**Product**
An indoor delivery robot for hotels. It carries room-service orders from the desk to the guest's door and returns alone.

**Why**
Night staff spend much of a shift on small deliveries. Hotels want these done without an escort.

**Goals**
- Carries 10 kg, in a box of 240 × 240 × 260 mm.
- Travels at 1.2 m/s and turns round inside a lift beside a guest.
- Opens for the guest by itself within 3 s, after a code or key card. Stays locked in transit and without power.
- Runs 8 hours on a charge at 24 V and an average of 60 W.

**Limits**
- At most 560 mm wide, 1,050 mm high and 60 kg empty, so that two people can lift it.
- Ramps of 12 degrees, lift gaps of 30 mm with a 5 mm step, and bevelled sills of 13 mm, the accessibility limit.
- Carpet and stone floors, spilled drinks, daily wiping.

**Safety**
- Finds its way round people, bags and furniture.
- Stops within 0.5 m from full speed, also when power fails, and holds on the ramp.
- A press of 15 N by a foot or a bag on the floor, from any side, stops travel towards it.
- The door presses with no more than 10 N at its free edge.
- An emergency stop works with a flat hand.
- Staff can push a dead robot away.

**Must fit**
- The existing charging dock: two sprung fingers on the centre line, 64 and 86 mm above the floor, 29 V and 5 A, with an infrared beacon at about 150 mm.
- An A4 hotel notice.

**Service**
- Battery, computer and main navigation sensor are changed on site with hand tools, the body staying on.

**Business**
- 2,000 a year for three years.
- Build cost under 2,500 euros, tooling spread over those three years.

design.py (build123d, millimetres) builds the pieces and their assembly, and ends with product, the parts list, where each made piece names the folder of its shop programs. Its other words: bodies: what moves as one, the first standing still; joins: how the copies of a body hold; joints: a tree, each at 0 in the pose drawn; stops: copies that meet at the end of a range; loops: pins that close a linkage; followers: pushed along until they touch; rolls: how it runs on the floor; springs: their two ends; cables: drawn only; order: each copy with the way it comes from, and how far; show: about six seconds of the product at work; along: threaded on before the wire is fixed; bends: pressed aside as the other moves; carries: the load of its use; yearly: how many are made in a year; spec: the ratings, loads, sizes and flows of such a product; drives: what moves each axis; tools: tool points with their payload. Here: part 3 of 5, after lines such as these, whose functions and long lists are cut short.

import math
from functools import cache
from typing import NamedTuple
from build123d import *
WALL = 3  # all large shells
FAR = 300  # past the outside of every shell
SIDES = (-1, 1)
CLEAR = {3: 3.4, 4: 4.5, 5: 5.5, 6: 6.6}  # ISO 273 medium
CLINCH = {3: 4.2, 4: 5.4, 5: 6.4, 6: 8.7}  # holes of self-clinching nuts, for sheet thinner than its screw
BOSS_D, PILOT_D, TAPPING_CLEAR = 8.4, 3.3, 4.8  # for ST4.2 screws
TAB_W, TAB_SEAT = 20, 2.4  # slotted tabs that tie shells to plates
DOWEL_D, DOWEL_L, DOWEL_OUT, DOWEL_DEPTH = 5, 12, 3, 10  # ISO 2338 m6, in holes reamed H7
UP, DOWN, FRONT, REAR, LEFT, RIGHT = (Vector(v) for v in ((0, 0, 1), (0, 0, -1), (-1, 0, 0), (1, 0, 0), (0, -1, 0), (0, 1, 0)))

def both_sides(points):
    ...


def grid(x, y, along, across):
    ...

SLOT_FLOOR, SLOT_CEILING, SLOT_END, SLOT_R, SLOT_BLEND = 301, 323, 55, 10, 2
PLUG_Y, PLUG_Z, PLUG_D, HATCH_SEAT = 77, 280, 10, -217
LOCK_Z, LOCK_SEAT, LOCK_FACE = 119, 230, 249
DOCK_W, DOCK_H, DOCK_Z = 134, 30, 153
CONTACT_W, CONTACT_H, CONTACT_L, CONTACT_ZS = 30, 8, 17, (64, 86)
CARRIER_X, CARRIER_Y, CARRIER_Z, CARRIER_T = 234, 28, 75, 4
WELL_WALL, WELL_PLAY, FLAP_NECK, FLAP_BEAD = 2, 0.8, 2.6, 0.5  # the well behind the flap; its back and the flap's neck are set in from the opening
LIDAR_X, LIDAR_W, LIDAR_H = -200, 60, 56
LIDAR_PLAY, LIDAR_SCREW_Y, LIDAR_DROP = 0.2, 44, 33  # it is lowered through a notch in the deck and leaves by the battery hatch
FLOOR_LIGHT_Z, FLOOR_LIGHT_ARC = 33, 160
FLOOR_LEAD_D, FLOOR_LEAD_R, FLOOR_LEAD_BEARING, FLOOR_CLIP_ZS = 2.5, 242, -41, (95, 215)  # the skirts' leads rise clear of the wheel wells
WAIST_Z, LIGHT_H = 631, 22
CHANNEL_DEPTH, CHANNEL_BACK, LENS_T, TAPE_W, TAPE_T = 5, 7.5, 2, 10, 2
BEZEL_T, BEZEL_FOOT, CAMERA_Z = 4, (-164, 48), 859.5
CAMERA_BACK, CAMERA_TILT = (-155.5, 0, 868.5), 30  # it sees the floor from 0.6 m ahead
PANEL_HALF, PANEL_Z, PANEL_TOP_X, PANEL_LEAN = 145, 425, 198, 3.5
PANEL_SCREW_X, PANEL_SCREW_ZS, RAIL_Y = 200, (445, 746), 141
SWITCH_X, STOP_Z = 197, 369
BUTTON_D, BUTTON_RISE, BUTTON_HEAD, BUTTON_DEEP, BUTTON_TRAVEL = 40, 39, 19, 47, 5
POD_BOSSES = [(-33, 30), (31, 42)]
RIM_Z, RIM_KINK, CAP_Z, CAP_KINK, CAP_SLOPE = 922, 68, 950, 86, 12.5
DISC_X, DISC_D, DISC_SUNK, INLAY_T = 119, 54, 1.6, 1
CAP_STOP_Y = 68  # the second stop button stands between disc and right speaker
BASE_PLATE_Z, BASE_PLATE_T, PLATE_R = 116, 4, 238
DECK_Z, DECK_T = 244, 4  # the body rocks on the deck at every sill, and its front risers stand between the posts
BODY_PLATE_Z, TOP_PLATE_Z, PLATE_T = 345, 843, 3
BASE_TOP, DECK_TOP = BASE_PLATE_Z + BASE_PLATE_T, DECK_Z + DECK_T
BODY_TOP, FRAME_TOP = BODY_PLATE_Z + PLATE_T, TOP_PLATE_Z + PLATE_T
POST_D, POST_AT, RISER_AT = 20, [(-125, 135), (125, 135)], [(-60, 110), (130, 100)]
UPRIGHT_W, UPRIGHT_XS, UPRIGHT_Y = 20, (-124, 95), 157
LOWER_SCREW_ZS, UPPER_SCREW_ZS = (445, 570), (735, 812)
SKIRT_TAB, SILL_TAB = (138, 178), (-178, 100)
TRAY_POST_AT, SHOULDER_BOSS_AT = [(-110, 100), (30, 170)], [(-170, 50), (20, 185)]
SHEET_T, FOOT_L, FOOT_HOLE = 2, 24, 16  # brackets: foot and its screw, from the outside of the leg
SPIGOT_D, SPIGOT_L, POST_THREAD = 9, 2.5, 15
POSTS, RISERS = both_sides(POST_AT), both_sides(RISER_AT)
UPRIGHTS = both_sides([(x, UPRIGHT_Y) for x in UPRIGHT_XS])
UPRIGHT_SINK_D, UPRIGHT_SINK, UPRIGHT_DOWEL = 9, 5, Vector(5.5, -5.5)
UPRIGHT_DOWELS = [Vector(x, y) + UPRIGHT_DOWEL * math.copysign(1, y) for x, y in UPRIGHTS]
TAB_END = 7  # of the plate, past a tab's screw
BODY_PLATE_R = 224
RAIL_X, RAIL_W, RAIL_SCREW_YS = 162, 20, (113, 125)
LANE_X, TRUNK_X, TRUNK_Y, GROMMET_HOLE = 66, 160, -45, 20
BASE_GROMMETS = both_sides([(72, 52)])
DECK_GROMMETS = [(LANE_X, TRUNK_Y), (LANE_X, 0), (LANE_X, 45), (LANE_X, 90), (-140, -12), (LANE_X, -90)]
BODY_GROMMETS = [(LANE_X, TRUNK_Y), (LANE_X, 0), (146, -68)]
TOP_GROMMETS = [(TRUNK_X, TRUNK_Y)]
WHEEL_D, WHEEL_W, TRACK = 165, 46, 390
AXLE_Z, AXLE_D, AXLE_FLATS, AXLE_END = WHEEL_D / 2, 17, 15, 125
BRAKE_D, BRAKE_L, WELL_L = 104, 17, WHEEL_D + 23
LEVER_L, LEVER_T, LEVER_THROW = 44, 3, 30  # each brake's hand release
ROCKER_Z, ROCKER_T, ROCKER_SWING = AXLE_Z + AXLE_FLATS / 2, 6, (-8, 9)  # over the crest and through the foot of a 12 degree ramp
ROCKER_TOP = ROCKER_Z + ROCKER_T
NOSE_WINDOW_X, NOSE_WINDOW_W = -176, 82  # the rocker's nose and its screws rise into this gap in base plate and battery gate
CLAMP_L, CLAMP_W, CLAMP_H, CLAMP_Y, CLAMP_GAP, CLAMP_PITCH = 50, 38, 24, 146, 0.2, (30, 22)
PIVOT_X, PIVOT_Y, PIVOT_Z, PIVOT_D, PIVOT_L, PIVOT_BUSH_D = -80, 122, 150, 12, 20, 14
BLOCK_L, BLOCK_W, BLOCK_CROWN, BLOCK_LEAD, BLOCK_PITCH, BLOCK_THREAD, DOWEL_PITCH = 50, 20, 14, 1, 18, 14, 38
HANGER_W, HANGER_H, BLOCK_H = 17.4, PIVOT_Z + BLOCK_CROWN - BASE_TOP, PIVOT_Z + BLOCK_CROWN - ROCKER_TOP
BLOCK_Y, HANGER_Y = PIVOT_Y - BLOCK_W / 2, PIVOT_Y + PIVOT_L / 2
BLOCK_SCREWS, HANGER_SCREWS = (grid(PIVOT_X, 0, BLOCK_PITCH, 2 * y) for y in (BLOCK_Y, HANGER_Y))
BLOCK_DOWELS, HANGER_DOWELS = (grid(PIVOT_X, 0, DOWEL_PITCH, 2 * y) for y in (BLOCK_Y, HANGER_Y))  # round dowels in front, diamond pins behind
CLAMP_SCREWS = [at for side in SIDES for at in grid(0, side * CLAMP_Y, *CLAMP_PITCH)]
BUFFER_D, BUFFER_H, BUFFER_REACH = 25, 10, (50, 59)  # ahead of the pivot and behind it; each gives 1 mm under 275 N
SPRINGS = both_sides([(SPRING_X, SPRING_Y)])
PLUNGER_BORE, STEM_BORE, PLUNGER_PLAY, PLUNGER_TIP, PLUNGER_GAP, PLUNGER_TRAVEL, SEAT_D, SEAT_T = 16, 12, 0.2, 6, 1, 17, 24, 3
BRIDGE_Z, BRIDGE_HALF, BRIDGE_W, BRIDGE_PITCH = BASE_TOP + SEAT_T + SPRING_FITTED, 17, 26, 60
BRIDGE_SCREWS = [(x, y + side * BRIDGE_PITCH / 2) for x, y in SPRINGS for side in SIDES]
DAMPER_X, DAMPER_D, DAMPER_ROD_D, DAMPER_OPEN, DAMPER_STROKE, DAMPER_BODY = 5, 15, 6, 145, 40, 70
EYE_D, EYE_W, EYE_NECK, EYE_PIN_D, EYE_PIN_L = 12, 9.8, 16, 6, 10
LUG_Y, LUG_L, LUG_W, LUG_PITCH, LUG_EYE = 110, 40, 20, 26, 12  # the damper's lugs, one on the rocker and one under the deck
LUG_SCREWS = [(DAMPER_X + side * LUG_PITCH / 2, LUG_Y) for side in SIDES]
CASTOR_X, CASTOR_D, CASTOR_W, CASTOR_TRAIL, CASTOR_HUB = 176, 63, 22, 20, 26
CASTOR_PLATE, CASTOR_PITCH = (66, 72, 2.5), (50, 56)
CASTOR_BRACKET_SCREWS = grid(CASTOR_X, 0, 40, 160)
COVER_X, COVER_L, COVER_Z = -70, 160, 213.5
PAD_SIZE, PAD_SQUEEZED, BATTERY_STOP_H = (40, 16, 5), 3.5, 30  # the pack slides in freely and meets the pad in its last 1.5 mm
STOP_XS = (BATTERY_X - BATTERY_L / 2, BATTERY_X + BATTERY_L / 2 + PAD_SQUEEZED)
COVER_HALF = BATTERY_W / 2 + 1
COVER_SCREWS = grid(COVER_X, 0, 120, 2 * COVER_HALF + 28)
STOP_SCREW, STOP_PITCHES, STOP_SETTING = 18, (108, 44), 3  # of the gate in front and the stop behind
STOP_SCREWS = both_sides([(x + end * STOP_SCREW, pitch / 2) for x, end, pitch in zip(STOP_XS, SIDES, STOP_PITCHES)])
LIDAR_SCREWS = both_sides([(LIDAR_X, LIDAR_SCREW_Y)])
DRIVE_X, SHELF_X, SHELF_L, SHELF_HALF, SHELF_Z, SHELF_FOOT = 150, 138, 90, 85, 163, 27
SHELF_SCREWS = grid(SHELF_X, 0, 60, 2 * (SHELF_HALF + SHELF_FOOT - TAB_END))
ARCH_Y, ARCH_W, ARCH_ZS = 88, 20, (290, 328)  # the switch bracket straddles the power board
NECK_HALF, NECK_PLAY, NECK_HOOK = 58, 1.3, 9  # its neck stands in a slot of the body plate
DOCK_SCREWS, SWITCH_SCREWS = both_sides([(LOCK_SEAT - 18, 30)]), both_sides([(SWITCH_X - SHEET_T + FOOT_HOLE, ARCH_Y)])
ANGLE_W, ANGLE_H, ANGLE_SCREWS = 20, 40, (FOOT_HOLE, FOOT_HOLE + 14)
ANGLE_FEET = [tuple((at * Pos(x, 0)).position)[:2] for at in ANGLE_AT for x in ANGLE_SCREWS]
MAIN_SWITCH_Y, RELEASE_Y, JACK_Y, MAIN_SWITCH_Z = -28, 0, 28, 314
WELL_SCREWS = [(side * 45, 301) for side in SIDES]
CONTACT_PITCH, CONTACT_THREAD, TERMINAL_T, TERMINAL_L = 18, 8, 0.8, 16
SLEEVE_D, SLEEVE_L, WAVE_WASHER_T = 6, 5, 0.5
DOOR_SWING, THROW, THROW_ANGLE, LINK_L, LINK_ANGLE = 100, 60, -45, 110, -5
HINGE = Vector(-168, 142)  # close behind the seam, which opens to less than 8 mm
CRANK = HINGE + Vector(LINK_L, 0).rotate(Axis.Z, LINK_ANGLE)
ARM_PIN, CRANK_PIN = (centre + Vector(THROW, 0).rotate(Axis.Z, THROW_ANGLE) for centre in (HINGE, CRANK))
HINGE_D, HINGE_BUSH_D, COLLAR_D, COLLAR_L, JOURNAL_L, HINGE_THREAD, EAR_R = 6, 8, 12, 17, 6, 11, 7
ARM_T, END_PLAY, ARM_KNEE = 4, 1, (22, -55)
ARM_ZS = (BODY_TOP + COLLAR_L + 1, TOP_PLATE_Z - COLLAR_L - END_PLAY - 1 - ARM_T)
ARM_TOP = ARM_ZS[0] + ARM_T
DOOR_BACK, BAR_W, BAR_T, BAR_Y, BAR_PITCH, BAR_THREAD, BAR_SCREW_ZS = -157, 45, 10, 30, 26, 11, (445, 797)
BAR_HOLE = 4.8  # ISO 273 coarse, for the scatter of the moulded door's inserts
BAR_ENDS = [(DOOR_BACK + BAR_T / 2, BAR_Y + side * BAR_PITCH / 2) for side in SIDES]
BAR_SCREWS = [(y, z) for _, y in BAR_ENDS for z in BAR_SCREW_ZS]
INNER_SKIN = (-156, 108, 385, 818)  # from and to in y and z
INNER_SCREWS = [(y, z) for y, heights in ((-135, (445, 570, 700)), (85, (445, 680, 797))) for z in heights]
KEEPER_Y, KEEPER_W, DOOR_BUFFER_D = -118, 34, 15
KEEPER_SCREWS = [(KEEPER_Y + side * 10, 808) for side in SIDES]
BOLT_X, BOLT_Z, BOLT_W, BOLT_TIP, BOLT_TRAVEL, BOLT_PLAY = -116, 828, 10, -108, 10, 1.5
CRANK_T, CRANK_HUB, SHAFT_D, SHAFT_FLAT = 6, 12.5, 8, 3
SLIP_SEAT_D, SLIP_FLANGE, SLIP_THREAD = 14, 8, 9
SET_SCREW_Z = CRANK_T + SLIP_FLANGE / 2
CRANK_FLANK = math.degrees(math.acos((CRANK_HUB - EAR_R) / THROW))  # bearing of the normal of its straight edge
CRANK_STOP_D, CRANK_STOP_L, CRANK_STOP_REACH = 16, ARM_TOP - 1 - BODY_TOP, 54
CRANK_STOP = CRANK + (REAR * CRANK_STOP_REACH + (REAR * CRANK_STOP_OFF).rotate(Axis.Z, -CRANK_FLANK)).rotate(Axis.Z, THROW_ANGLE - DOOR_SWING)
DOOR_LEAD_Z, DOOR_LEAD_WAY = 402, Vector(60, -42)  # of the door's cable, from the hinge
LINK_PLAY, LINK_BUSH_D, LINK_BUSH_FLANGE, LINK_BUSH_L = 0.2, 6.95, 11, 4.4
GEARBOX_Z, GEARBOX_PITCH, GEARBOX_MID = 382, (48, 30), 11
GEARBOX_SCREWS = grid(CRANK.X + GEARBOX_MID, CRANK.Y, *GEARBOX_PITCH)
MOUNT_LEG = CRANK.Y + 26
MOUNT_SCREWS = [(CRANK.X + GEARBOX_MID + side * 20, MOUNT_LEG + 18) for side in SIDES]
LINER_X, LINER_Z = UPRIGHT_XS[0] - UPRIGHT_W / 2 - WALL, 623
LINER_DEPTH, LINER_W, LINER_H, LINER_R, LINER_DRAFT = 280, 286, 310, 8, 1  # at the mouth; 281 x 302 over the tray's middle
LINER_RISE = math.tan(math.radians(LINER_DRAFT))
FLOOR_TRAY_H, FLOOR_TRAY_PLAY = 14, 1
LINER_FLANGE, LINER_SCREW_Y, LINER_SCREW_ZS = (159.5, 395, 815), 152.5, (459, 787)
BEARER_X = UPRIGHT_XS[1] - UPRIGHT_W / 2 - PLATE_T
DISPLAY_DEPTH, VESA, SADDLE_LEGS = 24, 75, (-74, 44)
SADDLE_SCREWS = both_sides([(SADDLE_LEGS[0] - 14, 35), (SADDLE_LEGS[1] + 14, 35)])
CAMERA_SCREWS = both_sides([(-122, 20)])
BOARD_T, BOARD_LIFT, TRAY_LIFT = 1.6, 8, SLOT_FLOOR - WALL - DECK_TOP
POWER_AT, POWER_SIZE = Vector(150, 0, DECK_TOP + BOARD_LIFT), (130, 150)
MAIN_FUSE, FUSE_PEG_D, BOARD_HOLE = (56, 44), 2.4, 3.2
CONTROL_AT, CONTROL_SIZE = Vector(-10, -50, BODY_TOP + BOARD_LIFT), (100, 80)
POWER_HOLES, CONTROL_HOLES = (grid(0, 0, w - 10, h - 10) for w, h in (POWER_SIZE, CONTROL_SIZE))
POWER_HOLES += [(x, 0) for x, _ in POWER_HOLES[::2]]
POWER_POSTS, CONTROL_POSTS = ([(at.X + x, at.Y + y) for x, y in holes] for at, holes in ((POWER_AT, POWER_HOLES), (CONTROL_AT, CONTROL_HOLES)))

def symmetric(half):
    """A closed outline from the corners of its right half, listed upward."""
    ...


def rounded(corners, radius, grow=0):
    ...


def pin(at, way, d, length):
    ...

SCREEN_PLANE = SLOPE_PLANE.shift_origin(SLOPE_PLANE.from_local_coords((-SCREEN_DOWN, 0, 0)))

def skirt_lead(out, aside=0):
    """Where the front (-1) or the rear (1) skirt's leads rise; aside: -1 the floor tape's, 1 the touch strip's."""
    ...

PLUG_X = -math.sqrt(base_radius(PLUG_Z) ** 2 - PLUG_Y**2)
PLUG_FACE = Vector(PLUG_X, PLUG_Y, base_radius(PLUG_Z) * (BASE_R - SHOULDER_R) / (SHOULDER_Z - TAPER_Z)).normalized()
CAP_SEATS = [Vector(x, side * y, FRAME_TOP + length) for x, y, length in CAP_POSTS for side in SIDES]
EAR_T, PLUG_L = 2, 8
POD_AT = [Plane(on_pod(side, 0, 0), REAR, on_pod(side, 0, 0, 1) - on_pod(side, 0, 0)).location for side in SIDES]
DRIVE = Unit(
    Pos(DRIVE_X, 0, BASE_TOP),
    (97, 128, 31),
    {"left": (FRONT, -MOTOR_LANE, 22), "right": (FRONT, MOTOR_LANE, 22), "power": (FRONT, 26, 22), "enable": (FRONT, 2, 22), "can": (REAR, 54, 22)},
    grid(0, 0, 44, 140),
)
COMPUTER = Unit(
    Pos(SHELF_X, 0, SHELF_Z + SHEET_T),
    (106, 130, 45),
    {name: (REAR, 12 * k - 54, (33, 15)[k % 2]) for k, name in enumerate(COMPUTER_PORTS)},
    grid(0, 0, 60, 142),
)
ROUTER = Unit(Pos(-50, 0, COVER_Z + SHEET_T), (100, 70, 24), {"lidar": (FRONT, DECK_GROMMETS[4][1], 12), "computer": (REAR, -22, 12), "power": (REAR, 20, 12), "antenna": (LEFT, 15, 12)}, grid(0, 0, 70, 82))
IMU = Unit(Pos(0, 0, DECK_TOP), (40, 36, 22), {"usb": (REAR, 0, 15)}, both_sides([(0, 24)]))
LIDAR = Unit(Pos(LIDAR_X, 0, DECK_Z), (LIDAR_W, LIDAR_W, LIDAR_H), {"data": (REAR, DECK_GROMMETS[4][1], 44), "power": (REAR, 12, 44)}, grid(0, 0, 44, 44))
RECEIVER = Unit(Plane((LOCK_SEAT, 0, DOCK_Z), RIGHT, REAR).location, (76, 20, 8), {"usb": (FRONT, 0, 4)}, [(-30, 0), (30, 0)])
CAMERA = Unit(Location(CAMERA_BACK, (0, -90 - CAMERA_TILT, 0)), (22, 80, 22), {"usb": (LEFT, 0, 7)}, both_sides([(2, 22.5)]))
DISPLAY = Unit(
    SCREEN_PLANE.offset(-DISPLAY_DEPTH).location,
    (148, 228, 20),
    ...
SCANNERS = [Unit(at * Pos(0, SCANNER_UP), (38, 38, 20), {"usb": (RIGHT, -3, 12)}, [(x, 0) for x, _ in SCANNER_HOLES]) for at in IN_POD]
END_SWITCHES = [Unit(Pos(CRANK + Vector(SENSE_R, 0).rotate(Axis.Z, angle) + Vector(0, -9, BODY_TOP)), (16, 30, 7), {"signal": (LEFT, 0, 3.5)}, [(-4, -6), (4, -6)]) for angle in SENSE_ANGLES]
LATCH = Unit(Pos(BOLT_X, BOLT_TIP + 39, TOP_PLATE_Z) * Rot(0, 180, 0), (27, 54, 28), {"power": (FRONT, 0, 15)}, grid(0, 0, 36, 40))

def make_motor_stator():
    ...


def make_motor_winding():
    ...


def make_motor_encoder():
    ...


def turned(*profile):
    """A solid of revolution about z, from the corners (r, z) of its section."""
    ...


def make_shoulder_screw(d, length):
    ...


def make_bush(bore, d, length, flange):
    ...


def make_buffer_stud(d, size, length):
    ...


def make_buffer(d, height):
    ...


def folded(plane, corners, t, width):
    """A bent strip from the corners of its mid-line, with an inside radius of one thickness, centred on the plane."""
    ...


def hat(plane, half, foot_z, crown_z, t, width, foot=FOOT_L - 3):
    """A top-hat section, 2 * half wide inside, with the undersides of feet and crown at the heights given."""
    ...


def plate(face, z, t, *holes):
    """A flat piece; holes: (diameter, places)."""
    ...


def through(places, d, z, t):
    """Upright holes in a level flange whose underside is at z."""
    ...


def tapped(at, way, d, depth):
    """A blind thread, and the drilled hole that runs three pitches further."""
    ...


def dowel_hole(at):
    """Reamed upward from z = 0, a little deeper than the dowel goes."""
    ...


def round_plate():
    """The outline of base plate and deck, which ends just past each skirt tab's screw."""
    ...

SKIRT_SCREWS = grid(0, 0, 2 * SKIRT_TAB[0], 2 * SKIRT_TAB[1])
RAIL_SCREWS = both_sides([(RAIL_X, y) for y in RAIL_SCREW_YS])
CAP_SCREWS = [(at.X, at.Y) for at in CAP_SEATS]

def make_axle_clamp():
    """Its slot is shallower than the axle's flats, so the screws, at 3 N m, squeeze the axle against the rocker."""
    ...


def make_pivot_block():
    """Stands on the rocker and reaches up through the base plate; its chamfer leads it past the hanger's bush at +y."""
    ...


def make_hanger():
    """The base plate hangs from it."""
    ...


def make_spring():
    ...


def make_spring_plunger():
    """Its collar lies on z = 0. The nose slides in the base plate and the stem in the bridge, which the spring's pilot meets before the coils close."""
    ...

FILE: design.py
def make_spring_bridge():
    with BuildPart() as bridge:
        add(hat(Plane.YZ, BRIDGE_HALF, 0, BRIDGE_Z - BASE_TOP, SHEET_T, BRIDGE_W, foot=20))
        Hole(STEM_BORE / 2)  # H7
        with GridLocations(0, BRIDGE_PITCH, 1, 2):
            Hole(CLEAR[4] / 2)
    return bridge.part


LUG_HOLES = [(side * LUG_PITCH / 2, 0, 0) for side in SIDES]


def make_damper_lug():
    with BuildPart() as lug:
        Box(LUG_L, LUG_W, LUG_W, align=(Align.CENTER, Align.CENTER, Align.MIN))
        add([pin(at, UP, CLEAR[4], LUG_W) for at in LUG_HOLES], mode=Mode.SUBTRACT)
        with Locations(Plane.XZ.shift_origin((0, 0, LUG_EYE))):
            Hole(2.5)
    return lug.part


def damper_end(d, length):
    """An eye about y, and the tube or rod that runs up from it."""
    with BuildPart() as end:
        Cylinder(EYE_D / 2, EYE_W, rotation=(90, 0, 0))
        add([pin((0, 0, 0), UP, 8, EYE_NECK), pin((0, 0, EYE_NECK), UP, d, length)])
        Cylinder(EYE_PIN_D / 2 + 0.05, EYE_W, rotation=(90, 0, 0), mode=Mode.SUBTRACT)
    return end.part


def make_damper_tube():
    with BuildPart() as tube:
        add(damper_end(DAMPER_D, DAMPER_BODY))
        add(pin((0, 0, EYE_NECK + 2), UP, DAMPER_ROD_D + 0.1, DAMPER_BODY), mode=Mode.SUBTRACT)
    return tube.part


def make_damper_rod():
    return damper_end(DAMPER_ROD_D, DAMPER_STROKE + 25)


def make_castor_bracket():
    with BuildPart() as bracket:
        add(hat(Plane.YZ.offset(CASTOR_X), 46, BASE_PLATE_Z - BASE_PLATE_T, ROCKER_Z, BASE_PLATE_T, CASTOR_PLATE[0] + 4, foot=44))
        add(through(grid(CASTOR_X, 0, *CASTOR_PITCH), CLINCH[6], ROCKER_Z, BASE_PLATE_T), mode=Mode.SUBTRACT)
        add(through(CASTOR_BRACKET_SCREWS, CLEAR[4], BASE_PLATE_Z - BASE_PLATE_T, BASE_PLATE_T), mode=Mode.SUBTRACT)
        add(through(DRIVE.feet()[2:], CLEAR[6], BASE_PLATE_Z - BASE_PLATE_T, BASE_PLATE_T), mode=Mode.SUBTRACT)  # clear the tips of the drive's screws
    return bracket.part


# ---------------------------------------------------------------- chassis


def make_base_plate():
    with BuildSketch() as shape:
        add(round_plate())
        with GridLocations(0, TRACK - WHEEL_W - 12 + 100, 1, 2):
            RectangleRounded(WELL_L, 100, 10, mode=Mode.SUBTRACT)
        with Locations(*both_sides([(PIVOT_X, BLOCK_Y - 0.5)])):
            RectangleRounded(BLOCK_L + 20, BLOCK_W + 3, 2, mode=Mode.SUBTRACT)
        with Locations((DAMPER_X, LUG_Y + 7)):
            RectangleRounded(LUG_L + 18, LUG_W + 18, 3, mode=Mode.SUBTRACT)
        with Locations((NOSE_WINDOW_X, 0)):
            RectangleRounded(100, NOSE_WINDOW_W, 4, align=(Align.MAX, Align.CENTER), mode=Mode.SUBTRACT)
        with Locations((LOCK_SEAT - 6, 0)):
            Rectangle(FAR, FAR, align=(Align.MIN, Align.CENTER), mode=Mode.SUBTRACT)
    clearances = [(GROMMET_HOLE, BASE_GROMMETS), (SPIGOT_D + 0.2, POSTS), (CLEAR[6], HANGER_SCREWS), (DOWEL_D, HANGER_DOWELS), (PLUNGER_BORE, SPRINGS)]
    threads = CASTOR_BRACKET_SCREWS + BRIDGE_SCREWS + STOP_SCREWS + COVER_SCREWS + SHELF_SCREWS + DRIVE.feet() + SKIRT_SCREWS
    return plate(shape.face(), BASE_PLATE_Z, BASE_PLATE_T, *clearances, (4, threads))


def make_deck():
    with BuildSketch() as shape:
        add(round_plate())
        with Locations((-72, 0)):
            RectangleRounded(70, 130, 20, mode=Mode.SUBTRACT)
        with Locations(*both_sides([(-45, 175)])):
            RectangleRounded(100, 60, 20, mode=Mode.SUBTRACT)
        with Locations((LIDAR_X - LIDAR_W / 2, 0)):
            RectangleRounded(2 * (LIDAR_W + LIDAR_PLAY), LIDAR_W + 2 * LIDAR_PLAY, 3, mode=Mode.SUBTRACT)
    clearances = [(GROMMET_HOLE, DECK_GROMMETS), (SPIGOT_D + 0.2, POSTS + RISERS)]
    threads = [(4, LUG_SCREWS + SKIRT_SCREWS + SWITCH_SCREWS + DOCK_SCREWS + LIDAR_SCREWS + ANGLE_FEET + IMU.feet()), (3, POWER_POSTS + both_sides(TRAY_POST_AT))]
    return plate(shape.face(), DECK_Z, DECK_T, *clearances, *threads)


def make_lidar_plate():
    """Hangs under the deck on two thumb screws; the deck's notch squares the lidar."""
    shape = rounded([(LIDAR_X + x, y) for x, y in symmetric([(LIDAR_W / 2, side * (LIDAR_SCREW_Y + 9)) for side in SIDES])], 4)
    return plate(shape, DECK_Z - PLATE_T, PLATE_T, (CLEAR[3], LIDAR.feet()), (CLEAR[4], LIDAR_SCREWS))


def spacer_post(length):
    """Its spigots locate it in both plates."""
    r, spigot = POST_D / 2, SPIGOT_D / 2
    end = [(0, -SPIGOT_L), (spigot - 0.4, -SPIGOT_L), (spigot, 0.4 - SPIGOT_L), (spigot, 0), (r, 0)]
    with BuildPart() as post:
        add(turned(*end, *[(x, length - z) for x, z in reversed(end)]))
        add([tapped((0, 0, -SPIGOT_L), UP, 6, POST_THREAD + SPIGOT_L), tapped((0, 0, length + SPIGOT_L), DOWN, 6, POST_THREAD + SPIGOT_L)], mode=Mode.SUBTRACT)
    return post.part


POST_L, RISER_L, UPRIGHT_L = DECK_Z - BASE_TOP, BODY_PLATE_Z - DECK_TOP, TOP_PLATE_Z - BODY_TOP


def make_post():
    return spacer_post(POST_L)


def make_riser():
    return spacer_post(RISER_L)


def make_battery_cover():
    with BuildPart() as cover:
        add(hat(Plane.YZ.offset(COVER_X), COVER_HALF, BASE_TOP, COVER_Z, SHEET_T, COVER_L))
        add(through(COVER_SCREWS, CLEAR[4], BASE_TOP, SHEET_T) + through(ROUTER.feet(), CLINCH[4], COVER_Z, SHEET_T), mode=Mode.SUBTRACT)
    return cover.part


def battery_angle(pitch, gap=0):
    mid = PLATE_T / 2
    with BuildPart() as stop:
        add(folded(Plane.XZ, [(mid, BATTERY_STOP_H), (mid, mid), (STOP_SCREW + 9, mid)], PLATE_T, pitch + 26))
        with BuildSketch():
            with Locations(*both_sides([(STOP_SCREW, pitch / 2)])):
                SlotCenterToCenter(STOP_SETTING, CLEAR[4])
        extrude(amount=PLATE_T, mode=Mode.SUBTRACT)
        if gap:
            with BuildSketch(Plane.YZ):
                RectangleRounded(gap, 24, 3)
            extrude(amount=2 * STOP_SCREW, mode=Mode.SUBTRACT)
    return stop.part


def make_battery_gate():
    """Straddles the rocker's nose."""
    return battery_angle(STOP_PITCHES[0], NOSE_WINDOW_W)


def make_battery_stop():
    return battery_angle(STOP_PITCHES[1])


def make_computer_shelf():
    """Held by thumb screws. With the plugs pulled it slides out under their leads with the computer on it, and bares the servo drive."""
    with BuildPart() as shelf:
        add(hat(Plane.YZ.offset(SHELF_X), SHELF_HALF, BASE_TOP, SHELF_Z, SHEET_T, SHELF_L, foot=SHELF_FOOT))
        add(through(SHELF_SCREWS, CLEAR[4], BASE_TOP, SHEET_T) + through(COMPUTER.feet(), CLINCH[4], SHELF_Z, SHEET_T), mode=Mode.SUBTRACT)
    return shelf.part


def make_dock_bracket():
    """Hangs from the deck on two thumb screws; carries the docking receiver and the service panel's screw."""
    x, z, back = LOCK_SEAT - PLATE_T / 2, DECK_Z - PLATE_T / 2, LOCK_SEAT - PLATE_T
    with BuildPart() as bracket:
        add(folded(Plane.XZ, [(LOCK_SEAT - 26, z), (x, z), (x, LOCK_Z - 10)], PLATE_T, 80))
        add(through(DOCK_SCREWS + POWER_POSTS[-1:], CLEAR[4], DECK_Z - PLATE_T, PLATE_T), mode=Mode.SUBTRACT)
        add([pin((back, 0, LOCK_Z), REAR, CLINCH[5], PLATE_T), *[pin((back, y, DOCK_Z), REAR, CLEAR[3], PLATE_T) for y, _ in RECEIVER.holes]], mode=Mode.SUBTRACT)
    return bracket.part


def make_deck_angle():
    """Takes a screw of the battery hatch, or a magnet of the service panel."""
    mid = SHEET_T / 2
    with BuildPart() as angle:
        add(folded(Plane.XZ, [(mid, ANGLE_H), (mid, mid), (ANGLE_SCREWS[1] + 7, mid)], SHEET_T, ANGLE_W))
        add([pin((0, 0, PLUG_Z - DECK_TOP), REAR, CLINCH[4], SHEET_T), *through([(x, 0) for x in ANGLE_SCREWS], CLEAR[4], 0, SHEET_T)], mode=Mode.SUBTRACT)
    return angle.part


def make_switch_bracket():
    x, z = SWITCH_X - SHEET_T / 2, DECK_TOP + SHEET_T / 2
    with BuildPart() as bracket:
        add(folded(Plane.XZ, [(x, STOP_Z + 22), (x, z), (x + FOOT_L, z)], SHEET_T, 2 * ARCH_Y + ARCH_W))
        with BuildSketch(Plane.YZ):
            RectangleRounded(2 * ARCH_Y - ARCH_W, 2 * ARCH_ZS[0], 8)
            with Locations((-NECK_HALF - 50, ARCH_ZS[1]), (NECK_HALF + 50, ARCH_ZS[1])):
                RectangleRounded(100, 100, 8, align=(Align.CENTER, Align.MIN))
        extrude(amount=FAR, mode=Mode.SUBTRACT)
        add(through(SWITCH_SCREWS, CLEAR[4], DECK_TOP, SHEET_T), mode=Mode.SUBTRACT)
        with BuildSketch(Plane.YZ.offset(SWITCH_X)):
            with Locations((0, STOP_Z)):
                Circle(22.3 / 2)  # IEC 60947-5-1, 22 mm
            with Locations((MAIN_SWITCH_Y, MAIN_SWITCH_Z), (RELEASE_Y, MAIN_SWITCH_Z)):
                Rectangle(19.2, 12.9)
            with Locations(*WELL_SCREWS):
                Circle(CLINCH[4] / 2)
            with Locations((JACK_Y, MAIN_SWITCH_Z)):
                Circle(4.1)
        extrude(amount=-SHEET_T, mode=Mode.SUBTRACT)
    return bracket.part


CONTACT_HOLES = [(0, side * CONTACT_PITCH / 2, 0) for side in SIDES]


def make_charge_contact():
    with BuildPart() as contact:
        Box(CONTACT_L, CONTACT_W, CONTACT_H, align=(Align.MIN, Align.CENTER, Align.CENTER))
        add([tapped(at, REAR, 3, CONTACT_THREAD) for at in CONTACT_HOLES], mode=Mode.SUBTRACT)
    return contact.part


def make_contact_carrier():
    """One screw holds each contact. The other clamps its lug on a brass sleeve that stands free in the carrier, so no plastic bears that joint."""
    sleeves, screws = ([(y, z - CARRIER_Z) for z in CONTACT_ZS] for _, y, _ in CONTACT_HOLES)
    holes = [(SLEEVE_D + 0.2, sleeves), (CLEAR[3], screws), (TAPPING_CLEAR, [(side * CARRIER_Y, 0) for side in SIDES])]
    return plate(rounded(symmetric([(CARRIER_Y + 8, -19), (CARRIER_Y + 8, 19)]), 4), 0, CARRIER_T, *holes)


# ---------------------------------------------------------------- frame of the body


def make_body_plate():
    x, y = SILL_TAB
    with BuildSketch() as shape:
        Circle(BODY_PLATE_R)
        with Locations(HINGE):
            Circle(EAR_R)
        with Locations(*both_sides([(x - TAB_END - 30, y - TAB_W / 2 + 26)])):
            RectangleRounded(60, 60, 3, mode=Mode.SUBTRACT)
        with Locations((SWITCH_X + NECK_PLAY + NECK_HOOK, 0)):
            Rectangle(FAR, FAR, align=(Align.MIN, Align.CENTER), mode=Mode.SUBTRACT)
        with Locations((SWITCH_X - SHEET_T / 2, 0)):  # holds the switch bracket when the stop button is pushed or pulled
            SlotCenterToCenter(2 * NECK_HALF, SHEET_T + 2 * NECK_PLAY, rotation=90, mode=Mode.SUBTRACT)
        with Locations((SWITCH_X - SHEET_T - NECK_PLAY, 0)):  # passes the stop button
            RectangleRounded(2 * BUTTON_DEEP + 6, 72, 8, mode=Mode.SUBTRACT)
        with Locations((-120, -10)):
            RectangleRounded(60, 120, 20, mode=Mode.SUBTRACT)
    clearances = [(GROMMET_HOLE, BODY_GROMMETS), (SPIGOT_D + 0.2, RISERS), (CLEAR[6], UPRIGHTS), (DOWEL_D, UPRIGHT_DOWELS), (CLEAR[5], [HINGE, CRANK_STOP]), (TAPPING_CLEAR, both_sides(SHOULDER_BOSS_AT)), (CLEAR[4], RAIL_SCREWS)]
    threads = [(CLINCH[5], MOUNT_SCREWS), (CLINCH[4], both_sides([SILL_TAB])), (3, CONTROL_POSTS + END_SWITCHES[0].feet() + END_SWITCHES[1].feet())]
    return plate(shape.face(), BODY_PLATE_Z, PLATE_T, *clearances, *threads)


FLANK_HOLES = [(0, -UPRIGHT_W / 2, z - BODY_TOP) for z in LOWER_SCREW_ZS + UPPER_SCREW_ZS]
LINER_HOLES = [(-UPRIGHT_W / 2, LINER_SCREW_Y - UPRIGHT_Y, z - BODY_TOP) for z in LINER_SCREW_ZS]


def make_upright():
    """The flank lies at +y; its screws are sunk to clear the liner."""
    with BuildPart() as upright:
        Box(UPRIGHT_W, UPRIGHT_W, UPRIGHT_L, align=(Align.CENTER, Align.CENTER, Align.MIN))
        add([tapped((0, 0, 0), UP, 6, POST_THREAD), tapped((0, 0, UPRIGHT_L), DOWN, 6, POST_THREAD), dowel_hole(UPRIGHT_DOWEL)], mode=Mode.SUBTRACT)
        with Locations(*[Plane(at, z_dir=LEFT) for at in FLANK_HOLES]):
            CounterBoreHole(TAPPING_CLEAR / 2, UPRIGHT_SINK_D / 2, UPRIGHT_SINK, UPRIGHT_W)
        add([pin(at, REAR, 4, UPRIGHT_W) for at in LINER_HOLES], mode=Mode.SUBTRACT)
    return upright.part


def make_panel_rail():
    """The right one; the left is the same, upside down."""
    y, tip, low, high = RAIL_Y - SHEET_T / 2, RAIL_SCREW_YS[0] - 7, BODY_TOP + SHEET_T / 2, TOP_PLATE_Z - SHEET_T / 2
    with BuildPart() as rail:
        add(folded(Plane.YZ.offset(RAIL_X), [(tip, low), (y, low), (y, high), (tip, high)], SHEET_T, RAIL_W))
        with BuildSketch(Plane.XZ.offset(-RAIL_Y)):
            for z in PANEL_SCREW_ZS:
                SlotCenterPoint(((RAIL_X + PANEL_SCREW_X) / 2, z), (PANEL_SCREW_X, z), 10)
                with Locations((PANEL_SCREW_X, z)):
                    Circle(CLINCH[3] / 2, mode=Mode.SUBTRACT)
        extrude(amount=SHEET_T)
        add(through([(RAIL_X, y) for y in RAIL_SCREW_YS], CLINCH[4], BODY_TOP, UPRIGHT_L), mode=Mode.SUBTRACT)
    return rail.part


def make_top_plate():
    front, half, rear = BEZEL_FOOT[0] - TAB_END, UPRIGHT_Y + 12, TRUNK_X + 16
    with BuildSketch() as shape:  # cut back where the door's hinged edge swings in
        add(rounded([(front, -140), (-140, -half), (rear - 22, -half), (rear, 22 - half), (rear, half - 22), (rear - 22, half), (-140, half), (-140, 122), (front, 122)], 6))
        add(rounded([HINGE, (front + EAR_R, 100), (-152, 116)], 0, EAR_R))
        with Locations(*both_sides([(10, 105)])):
            RectangleRounded(170, 64, 16, mode=Mode.SUBTRACT)
        with Locations((-15, 0), (105, 0)):
            RectangleRounded(60, 90, 16, mode=Mode.SUBTRACT)
    clearances = [(GROMMET_HOLE, TOP_GROMMETS), (CLEAR[6], UPRIGHTS), (CLEAR[5], [HINGE]), (CLEAR[4], RAIL_SCREWS + SADDLE_SCREWS + CAP_SCREWS)]
    return plate(shape.face(), TOP_PLATE_Z, PLATE_T, *clearances, (CLINCH[4], both_sides([BEZEL_FOOT]) + CAMERA_SCREWS), (CLINCH[3], LATCH.feet()))


def make_camera_bracket():
    """Its leg leans forward and carries the camera by its back."""
    top, z = (CAMERA.place * Pos(CAMERA.size[0] / 2 - 3, 0, -SHEET_T / 2)).position, FRAME_TOP + SHEET_T / 2
    heel = top.X + (top.Z - z) * math.tan(math.radians(CAMERA_TILT))
    with BuildPart() as bracket:
        add(folded(Plane.XZ, [(top.X, top.Z), (heel, z), (CAMERA_SCREWS[0][0] + TAB_END, z)], SHEET_T, 58))
        add(through(CAMERA_SCREWS, CLEAR[4], FRAME_TOP, SHEET_T), mode=Mode.SUBTRACT)
        with Locations(CAMERA.place), Locations(*CAMERA.holes):
            Hole(CLEAR[3] / 2, SHEET_T + 1)
    return bracket.part


def make_screen_saddle():
    seat, z = SCREEN_PLANE.offset(-DISPLAY_DEPTH - SHEET_T / 2).origin, FRAME_TOP + SHEET_T / 2
    front, rear = SADDLE_LEGS
    slope = [(x, seat.Z + (x - seat.X) * math.tan(math.radians(CAP_SLOPE))) for x in SADDLE_LEGS]
    with BuildPart() as saddle:
        add(folded(Plane.XZ, [(front - 21, z), (front, z), *slope, (rear, z), (rear + 21, z)], SHEET_T, VESA + 20))
        add(through(SADDLE_SCREWS, CLINCH[4], FRAME_TOP, SHEET_T), mode=Mode.SUBTRACT)
        with Locations(DISPLAY.place), Locations(*DISPLAY.holes):
            Hole(CLEAR[4] / 2, SHEET_T + 1)
    return saddle.part


def compartment(wall=0):
    """The liner's hollow, grown by a wall."""
    with BuildPart() as room:
        with BuildSketch(Plane.YZ.offset(LINER_X)):
            with Locations((0, LINER_Z)):
                RectangleRounded(LINER_W + 2 * wall, LINER_H + 2 * wall, LINER_R + wall)
        extrude(amount=LINER_DEPTH + wall, taper=LINER_DRAFT)
        fillet(room.edges().group_by(Axis.X)[-1], 2 + wall)
    return room.part


def make_liner():
    """A closed tub. With door and hinge bar off it slides out through the doorway, and bares the door drive and the screws of flanks and pods."""
    half, low, high = LINER_FLANGE
    eye = HINGE + DOOR_LEAD_WAY * ((LINER_X + WALL / 2 - HINGE.X) / DOOR_LEAD_WAY.X)
    with BuildPart() as liner:
        with BuildSketch(Plane.YZ.offset(LINER_X)):
            add(rounded(symmetric([(half, low), (half, high)]), 6))
            with Locations(*[(side * LINER_SCREW_Y, z) for side in SIDES for z in LINER_SCREW_ZS]):
                Circle(CLEAR[4] / 2, mode=Mode.SUBTRACT)
            with Locations(*BAR_SCREWS):  # pass the door's screws and their driver
                Circle(5, mode=Mode.SUBTRACT)
            with Locations((eye.Y, DOOR_LEAD_Z)):  # the door's cable clips in here, above the link
                Circle(4, mode=Mode.SUBTRACT)
                Rectangle(2.2, 10, align=(Align.CENTER, Align.MAX), mode=Mode.SUBTRACT)
        extrude(amount=WALL)
        add(compartment(WALL))
        add(compartment(), mode=Mode.SUBTRACT)
    return liner.part


def tray_body(side=0, floor=0):
    """The tray follows the liner's walls; side and floor: how far it is set in."""
    x, front = LINER_DEPTH / 2 - FLOOR_TRAY_PLAY, LINER_W / 2 - FLOOR_TRAY_PLAY
    rear = front - LINER_RISE * LINER_DEPTH
    with BuildPart() as pan:
        with BuildSketch(Plane.XY.offset(floor)):
            add(rounded([(-x, -front), (x, -rear), (x, rear), (-x, front)], LINER_R + 1, -side))
        extrude(amount=FLOOR_TRAY_H, taper=-1)
        fillet(pan.edges().group_by(Axis.Z)[0], LINER_R - FLOOR_TRAY_PLAY - floor)
    return pan.part


def make_floor_tray():
    """Catches spills from wall to wall, and lifts out to be washed."""
    with BuildPart() as tray:
        add(tray_body())
        add(tray_body(2, WALL), mode=Mode.SUBTRACT)
    return tray.part


def make_liner_bearer():
    """Ties the rear uprights and carries the compartment's floor."""
    top = LINER_Z - LINER_H / 2 - WALL + LINER_RISE * (BEARER_X - LINER_X) - LINER_SCREW_ZS[0]
    shape = rounded(symmetric([(LINER_SCREW_Y + 8, -8), (LINER_SCREW_Y + 8, top)]), 3)
    return plate(shape, 0, PLATE_T, (CLEAR[4], [(side * LINER_SCREW_Y, 0) for side in SIDES]))


# ---------------------------------------------------------------- door mechanism


def make_door_lining():
    """Carries a hand's push on the open door to the hinge bar."""
    y0, y1, z0, z1 = INNER_SKIN
    return plate(rounded([(y0, z0), (y1, z0), (y1, z1), (y0, z1)], 10), 0, WALL, (TAPPING_CLEAR, BAR_SCREWS + INNER_SCREWS + KEEPER_SCREWS))


BAR_L = ARM_ZS[1] - ARM_TOP
BAR_END_HOLES = [((0, side * BAR_PITCH / 2, z), way) for side in SIDES for z, way in ((0, UP), (BAR_L, DOWN))]
BAR_CROSS_HOLES = [(BAR_T / 2, y - BAR_Y, z - ARM_TOP) for y, z in BAR_SCREWS]


def make_hinge_bar():
    with BuildPart() as bar:
        Box(BAR_T, BAR_W, BAR_L, align=(Align.CENTER, Align.CENTER, Align.MIN))
        add([tapped(at, way, 5, BAR_THREAD) for at, way in BAR_END_HOLES], mode=Mode.SUBTRACT)
        add([pin(at, FRONT, BAR_HOLE, BAR_T) for at in BAR_CROSS_HOLES], mode=Mode.SUBTRACT)
    return bar.part


def make_hinge_arm():
    screws = [Vector(at) - HINGE for at in BAR_ENDS]
    return plate(rounded([(0, 0), ARM_KNEE, *reversed(screws), ARM_PIN - HINGE], 0, EAR_R), 0, ARM_T, (HINGE_BUSH_D, [(0, 0)]), (CLEAR[5], screws), (4, [ARM_PIN - HINGE]))


def make_hinge_pin():
    r, tip = HINGE_D / 2 - 0.01, COLLAR_L + JOURNAL_L
    with BuildPart() as stub:
        add(turned((0, 0), (COLLAR_D / 2, 0), (COLLAR_D / 2, COLLAR_L), (r, COLLAR_L), (r, tip - 0.8), (r - 0.8, tip), (0, tip)))
        add(tapped((0, 0, 0), UP, 5, HINGE_THREAD), mode=Mode.SUBTRACT)
    return stub.part


def make_motor_mount():
    y, top, foot = MOUNT_LEG + PLATE_T / 2, GEARBOX_Z - PLATE_T / 2, BODY_TOP + PLATE_T / 2
    with BuildPart() as mount:
        add(folded(Plane.YZ.offset(CRANK.X + GEARBOX_MID), [(CRANK.Y - 22, top), (y, top), (y, foot), (MOUNT_LEG + 27, foot)], PLATE_T, 62))
        add(through(GEARBOX_SCREWS, CLEAR[4], GEARBOX_Z - PLATE_T, PLATE_T) + through(MOUNT_SCREWS, CLEAR[5], BODY_TOP, PLATE_T), mode=Mode.SUBTRACT)
        add(pin(CRANK + UP * GEARBOX_Z, DOWN, 14, PLATE_T), mode=Mode.SUBTRACT)
    return mount.part


def make_crank():
    edge = [REAR * x + (REAR * r).rotate(Axis.Z, CRANK_FLANK) for x, r in ((THROW, EAR_R), (0, CRANK_HUB))]
    with BuildPart() as crank:
        with BuildSketch():
            Polygon(*[(p.X, p.Y) for p in edge], *[(p.X, -p.Y) for p in reversed(edge)], align=None)
            Circle(CRANK_HUB)
            Circle(SLIP_SEAT_D / 2, mode=Mode.SUBTRACT)  # H7
            with Locations((THROW, 0)):
                Circle(EAR_R)
                Circle(2, mode=Mode.SUBTRACT)
        extrude(amount=CRANK_T)
    return crank.part


def make_crank_stop():
    r = CRANK_STOP_D / 2
    with BuildPart() as stop:
        add(turned((0, 0), (r, 0), (r, CRANK_STOP_L), (0, CRANK_STOP_L)))
        add(tapped((0, 0, 0), UP, 5, HINGE_THREAD), mode=Mode.SUBTRACT)
    return stop.part


LINK_EYE_D = 7


def make_link():
    with BuildPart() as link:
        with BuildSketch():
            SlotCenterPoint((LINK_L / 2, 0), (0, 0), 2 * EAR_R)
            with Locations((0, 0), (LINK_L, 0)):
                Circle(LINK_EYE_D / 2, mode=Mode.SUBTRACT)  # H7
        extrude(amount=PLATE_T)
    return link.part

LINK_BUSH_NECK = PLATE_T + 2 * LINK_PLAY


def make_link_bush():
    bore, r, flange = CLEAR[4] / 2, LINK_BUSH_D / 2, LINK_BUSH_FLANGE / 2
    return turned((bore, 0), (r - 0.3, 0), (r, -0.3), (r, -LINK_BUSH_NECK), (flange, -LINK_BUSH_NECK), (flange, -LINK_BUSH_L), (bore, -LINK_BUSH_L))


def make_keeper():
    x = DOOR_BACK + PLATE_T / 2
    with BuildPart() as keeper:
        add(folded(Plane.XZ.offset(-KEEPER_Y), [(x, KEEPER_SCREWS[0][1] - 8), (x, BOLT_Z), (BOLT_X + 14, BOLT_Z)], PLATE_T, KEEPER_W))
        add([pin((DOOR_BACK, y, z), REAR, TAPPING_CLEAR, PLATE_T) for y, z in KEEPER_SCREWS], mode=Mode.SUBTRACT)
        with Locations((BOLT_X, BOLT_TIP - 1, BOLT_Z)):
            Box(BOLT_W + 2 * BOLT_PLAY, KEEPER_W, BOLT_W, align=(Align.CENTER, Align.MIN, Align.CENTER), mode=Mode.SUBTRACT)
    return keeper.part


def bare_board(size, *holes):
    w, h = size
    return plate(rounded(symmetric([(w / 2, -h / 2), (w / 2, h / 2)]), 3), 0, BOARD_T, *holes)


def make_power_board():
    return bare_board(POWER_SIZE, (BOARD_HOLE, POWER_HOLES), (FUSE_PEG_D, [MAIN_FUSE]))


def make_door_board():
    return bare_board(CONTROL_SIZE, (BOARD_HOLE, CONTROL_HOLES))


# ---------------------------------------------------------------- places of the copies


def facing(points, way):
    return [Plane(at, z_dir=way).location for at in points]


def on(places, z, way=UP):
    return facing([(*tuple(at)[:2], z) for at in places], way)


def on_wall(x, places, way):
    return facing([(x, y, z) for y, z in places], way)


def behind(place, holes, wall):
    """Heads of screws that pass through a wall into what stands on it."""
    return [place * Pos(x, y, -wall) * Rot(180, 0, 0) for x, y in holes]


def upside_down(z):
    return Location((0, 0, 2 * z), (180, 0, 0))


WHEEL_AT = [Plane((0, side * TRACK / 2, AXLE_Z), REAR, RIGHT * side).location for side in SIDES]
CASTOR_AT = [Pos(end * CASTOR_X, 0, ROCKER_Z) for end in SIDES]
PIVOT_AT = [Plane((PIVOT_X, side * PIVOT_Y, PIVOT_Z), z_dir=RIGHT * side).location for side in SIDES]
PIVOT_BUSH_AT = [Plane((PIVOT_X, side * HANGER_Y + way * HANGER_W / 2, PIVOT_Z), z_dir=RIGHT * way).location for way in SIDES for side in SIDES]
LEVER_AT = [Plane(at.position, DOWN.rotate(Axis.Y, -LEVER_THROW / 2), RIGHT * side).location for at, side in zip(WHEEL_AT, SIDES)]
LUG_AT = [Location((DAMPER_X, LUG_Y, z), (turn, 0, 0)) for z, turn in ((ROCKER_TOP, 0), (DECK_Z, 180))]
CLIP_AT = [Plane(skirt_lead(out) + UP * z, skirt_lead(out), UP).location for out in SIDES for z in FLOOR_CLIP_ZS]
BATTERY_STOP_AT = [Location((x, 0, BASE_TOP), turn) for x, turn in zip(STOP_XS, (180, 0))]
DOWEL_AT = on(BLOCK_DOWELS[:2], ROCKER_TOP - DOWEL_OUT) + on(HANGER_DOWELS[:2], BASE_TOP - DOWEL_OUT) + on(UPRIGHT_DOWELS, BODY_TOP - DOWEL_OUT)
DIAMOND_AT = on(BLOCK_DOWELS[2:], ROCKER_TOP - DOWEL_OUT) + on(HANGER_DOWELS[2:], BASE_TOP - DOWEL_OUT)
FLOOR_TAPE_AT = [Location((0, 0, FLOOR_LIGHT_Z + TAPE_W / 2), (0, turn, 0)) for turn in (180, 0)]
PLUG_AT = [Plane((PLUG_X, side * PLUG_Y, PLUG_Z), (0, side * PLUG_FACE.Y, PLUG_FACE.Z), FRONT).location for side in SIDES]
CARRIER_BACK = CARRIER_X - CARRIER_T
TERMINAL_AT = [Plane((CARRIER_X - SLEEVE_L, -CONTACT_PITCH / 2, z), LEFT, FRONT).location for z in CONTACT_ZS]
BUTTON_AT = Plane((SWITCH_X, 0, STOP_Z), DOWN, REAR).location
CAP_BUTTON_AT = Pos(DISC_X, CAP_STOP_Y, CAP_Z)
MAIN_SWITCH_AT, RELEASE_AT, JACK_AT = (Plane((SWITCH_X, y, MAIN_SWITCH_Z), RIGHT, REAR).location for y in (MAIN_SWITCH_Y, RELEASE_Y, JACK_Y))
LIGHT_AT = [Location(), upside_down(WAIST_Z)]
HINGE_PIN_AT = on([HINGE], BODY_TOP) + on([HINGE], TOP_PLATE_Z, DOWN)
HINGE_BUSH_AT = on([HINGE], ARM_ZS[0], DOWN) + on([HINGE], ARM_ZS[1] + ARM_T)
GEARBOX_AT = Pos(CRANK + UP * GEARBOX_Z) * Rot(0, 180, 0)
CRANK_AT = Pos(CRANK + UP * (ARM_TOP - CRANK_T)) * Rot(0, 0, THROW_ANGLE)
SET_SCREW_AT = CRANK_AT * Plane((-SHAFT_FLAT - 6, 0, SET_SCREW_Z), z_dir=FRONT).location
DOOR_BUFFER_AT = on_wall(LINER_X, [(-LINER_SCREW_Y, z) for z in LINER_SCREW_ZS], REAR)
POD_HOLES = [[(x, -side * y) for x, y in POD_BOSSES] for side in SIDES]
INSERT_AT = [*behind(POD_AT[0], POD_HOLES[0], 0), *behind(POD_AT[1], POD_HOLES[1], 0), *on_wall(DOOR_BACK - WALL, BAR_SCREWS, REAR), *facing(CAP_SEATS, DOWN)]
PANEL_SIDE = PANEL_HALF + 1 - (PANEL_SCREW_X - 152) * math.tan(math.radians(1))
NAMED_SIDES = (("left", 0, -1), ("right", 1, 1))

SCREW_SIZES = {
    **{f"Cap screw M6x{length}": ("ISO4762", 6, length) for length in (16, 30)},
    **{f"Button screw M{d}x{length}": ("ISO7380", d, length) for d, lengths in ((4, (6, 8, 10, 16, 20, 25)), (5, (8, 12, 25)), (6, (10, 12))) for length in lengths},
    **{f"Pan screw M3x{length}": ("ISO7045", 3, length) for length in (6, 8, 10, 12)},
    **{f"Tapping screw 4.2x{length}": ("TAPPING", 4.2, length) for length in (13, 16, 25)},
}

# What is fastened: the screw, and where its heads bear. Screws that go into metal have a locking patch
FASTENINGS = {
    "pivot blocks": ("Cap screw M6x16", on(BLOCK_SCREWS, ROCKER_Z, DOWN)),
    "hangers": ("Cap screw M6x16", on(HANGER_SCREWS, BASE_PLATE_Z, DOWN)),
    "axle clamps": ("Cap screw M6x30", on(CLAMP_SCREWS, ROCKER_Z - CLAMP_GAP - CLAMP_H, DOWN)),
    "front castor": ("Button screw M6x10", on(grid(-CASTOR_X, 0, *CASTOR_PITCH), ROCKER_Z - CASTOR_PLATE[2], DOWN)),
    "rear castor": ("Button screw M6x12", on(grid(CASTOR_X, 0, *CASTOR_PITCH), ROCKER_Z - CASTOR_PLATE[2], DOWN)),
    "castor bracket": ("Button screw M4x8", on(CASTOR_BRACKET_SCREWS, BASE_PLATE_Z - BASE_PLATE_T, DOWN)),
    "bridges": ("Button screw M4x6", on(BRIDGE_SCREWS, BASE_TOP + SHEET_T)),
    "lower lug": ("Button screw M4x25", on(LUG_SCREWS, ROCKER_TOP + LUG_W)),
    "upper lug": ("Button screw M4x25", on(LUG_SCREWS, DECK_Z - LUG_W, DOWN)),
    "posts": ("Flange bolt", on(POSTS, BASE_PLATE_Z, DOWN)),
    "deck": ("Flange bolt", on(POSTS, DECK_TOP)),
    "risers": ("Flange bolt", on(RISERS, DECK_Z, DOWN)),
    "body plate": ("Flange bolt", on(RISERS, BODY_TOP)),
    "uprights": ("Flange bolt", on(UPRIGHTS, BODY_PLATE_Z, DOWN)),
    "top plate": ("Flange bolt", on(UPRIGHTS, FRAME_TOP)),
    "battery cover": ("Button screw M4x6", on(COVER_SCREWS, BASE_TOP + SHEET_T)),
    "gate": ("Thumb screw", on(STOP_SCREWS[:2], BASE_TOP + PLATE_T)),
    "rear stop": ("Button screw M4x8", on(STOP_SCREWS[2:], BASE_TOP + PLATE_T)),
    "shelf": ("Thumb screw", on(SHELF_SCREWS, BASE_TOP + SHEET_T)),
    **{name: ("Button screw M4x6", on(unit.feet(), unit.place.position.Z + EAR_T)) for name, unit in (("drive", DRIVE), ("computer", COMPUTER), ("router", ROUTER))},
    "imu": ("Button screw M4x8", on(IMU.feet(), DECK_TOP + EAR_T)),
    "lidar": ("Pan screw M3x8", on(LIDAR.feet(), DECK_Z - PLATE_T, DOWN)),
    "lidar plate": ("Thumb screw", on(LIDAR_SCREWS, DECK_Z - PLATE_T, DOWN)),
    "well": ("Button screw M4x8", on_wall(SWITCH_X + WELL_WALL, WELL_SCREWS, REAR)),
    "dock bracket": ("Thumb screw", on(DOCK_SCREWS, DECK_Z - PLATE_T, DOWN)),
    "receiver": ("Pan screw M3x8", behind(RECEIVER.place, RECEIVER.holes, PLATE_T)),
    "angles": ("Button screw M4x8", on(ANGLE_FEET, DECK_TOP + SHEET_T)),
    "switch bracket": ("Button screw M4x8", on(SWITCH_SCREWS, DECK_TOP + SHEET_T)),
    "power board": ("Pan screw M3x6", on(POWER_POSTS, POWER_AT.Z + BOARD_T)),
    "door board": ("Pan screw M3x6", on(CONTROL_POSTS, CONTROL_AT.Z + BOARD_T)),
    "contacts": ("Pan screw M3x10", on_wall(CARRIER_BACK, [(CONTACT_PITCH / 2, z) for z in CONTACT_ZS], FRONT)),
    "lugs": ("Pan screw M3x12", [at * Pos(0, 0, TERMINAL_T + WAVE_WASHER_T) for at in TERMINAL_AT]),
    "carrier": ("Tapping screw 4.2x13", on_wall(CARRIER_BACK, [(side * CARRIER_Y, CARRIER_Z) for side in SIDES], FRONT)),
    "skirts below": ("Button screw M4x8", on(SKIRT_SCREWS, BASE_PLATE_Z - TAB_SEAT, DOWN)),
    "front skirt": ("Button screw M4x8", on(SKIRT_SCREWS[:2], DECK_TOP + TAB_SEAT)),
    "rear skirt": ("Button screw M4x8", on(SKIRT_SCREWS[2:], DECK_TOP + TAB_SEAT)),
    "slot tray": ("Pan screw M3x8", on(both_sides(TRAY_POST_AT), SLOT_FLOOR)),
    "shoulder": ("Tapping screw 4.2x16", on(both_sides(SHOULDER_BOSS_AT), BODY_TOP)),
    "rails below": ("Button screw M4x8", on(RAIL_SCREWS, BODY_PLATE_Z, DOWN)),
    "rails above": ("Button screw M4x8", on(RAIL_SCREWS, FRAME_TOP)),
    "sill": ("Button screw M4x8", on(both_sides([SILL_TAB]), BODY_TOP + TAB_SEAT)),
    "lower pin": ("Button screw M5x12", on([HINGE], BODY_PLATE_Z, DOWN)),
    "crank stop": ("Button screw M5x12", on([CRANK_STOP], BODY_PLATE_Z, DOWN)),
    "upper pin": ("Button screw M5x12", on([HINGE], FRAME_TOP)),
    "lower arm": ("Button screw M5x12", on(BAR_ENDS, ARM_ZS[0], DOWN)),
    "upper arm": ("Button screw M5x12", on(BAR_ENDS, ARM_ZS[1] + ARM_T)),
    "gearbox": ("Button screw M4x8", on(GEARBOX_SCREWS, GEARBOX_Z - PLATE_T, DOWN)),
    "motor mount": ("Button screw M5x8", on(MOUNT_SCREWS, BODY_TOP + PLATE_T)),
    "arm pin": ("Button screw M4x10", on([ARM_PIN], ARM_TOP + LINK_BUSH_L)),
    "crank pin": ("Button screw M4x10", on([CRANK_PIN], ARM_TOP + LINK_BUSH_L)),
    "end switches": ("Pan screw M3x10", [at for unit in END_SWITCHES for at in on(unit.feet(), BODY_TOP + unit.size[2])]),
    **{f"{name} flanks": ("Tapping screw 4.2x25", facing([(x, side * (UPRIGHT_Y - UPRIGHT_W / 2 + UPRIGHT_SINK), z) for x in UPRIGHT_XS for z in LOWER_SCREW_ZS + UPPER_SCREW_ZS], LEFT * side)) for name, _, side in NAMED_SIDES},
    **{f"{name} scanner": ("Pan screw M3x8", behind(SCANNERS[k].place, SCANNERS[k].holes, WALL)) for name, k, _ in NAMED_SIDES},
    **{f"{name} pod": ("Button screw M4x10", behind(POD_AT[k], POD_HOLES[k], WALL)) for name, k, _ in NAMED_SIDES},
    "bearer": ("Button screw M4x10", on_wall(BEARER_X, [(side * LINER_SCREW_Y, LINER_SCREW_ZS[0]) for side in SIDES], FRONT)),
    "liner": ("Button screw M4x10", on_wall(LINER_X, [(LINER_SCREW_Y, z) for z in LINER_SCREW_ZS], FRONT)),
    "latch": ("Pan screw M3x8", on(LATCH.feet(), TOP_PLATE_Z - EAR_T, DOWN)),
    "camera": ("Pan screw M3x8", behind(CAMERA.place, CAMERA.holes, SHEET_T)),
    "camera bracket": ("Button screw M4x8", on(CAMERA_SCREWS, FRAME_TOP + SHEET_T)),
    "screen": ("Button screw M4x8", behind(DISPLAY.place, DISPLAY.holes, SHEET_T)),
    "saddle": ("Button screw M4x8", on(SADDLE_SCREWS, TOP_PLATE_Z, DOWN)),
    "bezel": ("Button screw M4x8", on(both_sides([BEZEL_FOOT]), FRAME_TOP + TAB_SEAT)),
    "cap front": ("Button screw M4x10", on(CAP_SCREWS[:2], TOP_PLATE_Z, DOWN)),
    "cap rear": ("Button screw M4x10", on(CAP_SCREWS[2:], TOP_PLATE_Z, DOWN)),
    "lining": ("Tapping screw 4.2x13", on_wall(DOOR_BACK, INNER_SCREWS, REAR)),
    "keeper": ("Tapping screw 4.2x16", on_wall(DOOR_BACK + PLATE_T, KEEPER_SCREWS, REAR)),
    "door": ("Button screw M4x20", on_wall(DOOR_BACK + BAR_T, BAR_SCREWS, REAR)),
    **{f"panel {name}": ("Pan screw M3x8", facing([(PANEL_SCREW_X, side * PANEL_SIDE, z) for z in PANEL_SCREW_ZS], RIGHT * side)) for name, _, side in NAMED_SIDES},
    "hatch": ("Button screw M4x8", on_wall(HATCH_SEAT - WALL, [(side * PLUG_Y, PLUG_Z) for side in SIDES], FRONT)),
    "service panel": ("Button screw M5x25", on_wall(LOCK_FACE + 1, [(0, LOCK_Z)], REAR)),
}

# Fastenings that end in clinch nuts: the thickness between head and nut, and the sheets that share the nuts
CLINCHED = {
    "rear castor": (CASTOR_PLATE[2] + BASE_PLATE_T, "Castor bracket-1"),
    "well": (WELL_WALL + SHEET_T, "Switch bracket-1"),
    "router": (EAR_T + SHEET_T, "Battery cover-1"),
    "computer": (EAR_T + SHEET_T, "Computer shelf-1"),
    "service panel": (LOCK_FACE + 1 - LOCK_SEAT + PLATE_T, "Dock bracket-1"),
    "hatch": (WALL + SHEET_T, "Deck angle-1", "Deck angle-2"),
    "sill": (TAB_SEAT + PLATE_T, "Body plate-1"),
    "motor mount": (2 * PLATE_T, "Body plate-1"),
    **{f"rails {end}": (PLATE_T + SHEET_T, "Panel rail-1", "Panel rail-2") for end in ("below", "above")},
    **{f"panel {name}": (PANEL_SIDE - RAIL_Y + SHEET_T, f"Panel rail-{k + 1}") for name, k, _ in NAMED_SIDES},
    "saddle": (PLATE_T + SHEET_T, "Screen saddle-1"),
    "bezel": (TAB_SEAT + PLATE_T, "Top plate-1"),
    "latch": (EAR_T + PLATE_T, "Top plate-1"),
    "camera bracket": (SHEET_T + PLATE_T, "Top plate-1"),
}
THREADS = {"Thumb screw": 4, **{name: d for name, (_, d, _) in SCREW_SIZES.items()}}
NUTS = {d: [] for d in CLINCH}  # by thread: (sheet, place)
for fastening, (grip, *sheets) in CLINCHED.items():
    kind, heads = FASTENINGS[fastening]
    NUTS[THREADS[kind]] += [(sheets[k % len(sheets)], *behind(at, [(0, 0)], grip)) for k, at in enumerate(heads)]


def seats(screw):
    return [at for kind, heads in FASTENINGS.values() if kind == screw for at in heads]


if __name__ == "__main__":
    post = make_post()
    hanger = make_hanger()
    pivot_bush = make_bush(PIVOT_D, PIVOT_BUSH_D, 9, 20)
    shoulder_screw = make_shoulder_screw(PIVOT_D, PIVOT_L)
    pivot_block = make_pivot_block()
    axle_clamp = make_axle_clamp()
    bump_stop_stud = make_buffer_stud(BUFFER_D, 6, 18)
    bump_stop = make_buffer(BUFFER_D, BUFFER_H)
    damper_lug = make_damper_lug()
    damper_pin = make_shoulder_screw(EYE_PIN_D, EYE_PIN_L)
    spring_plunger = make_spring_plunger()
    spring = make_spring()
    spring_bridge = make_spring_bridge()
    motor_stator = make_motor_stator()
    motor_winding = make_motor_winding()
    motor_encoder = make_motor_encoder()
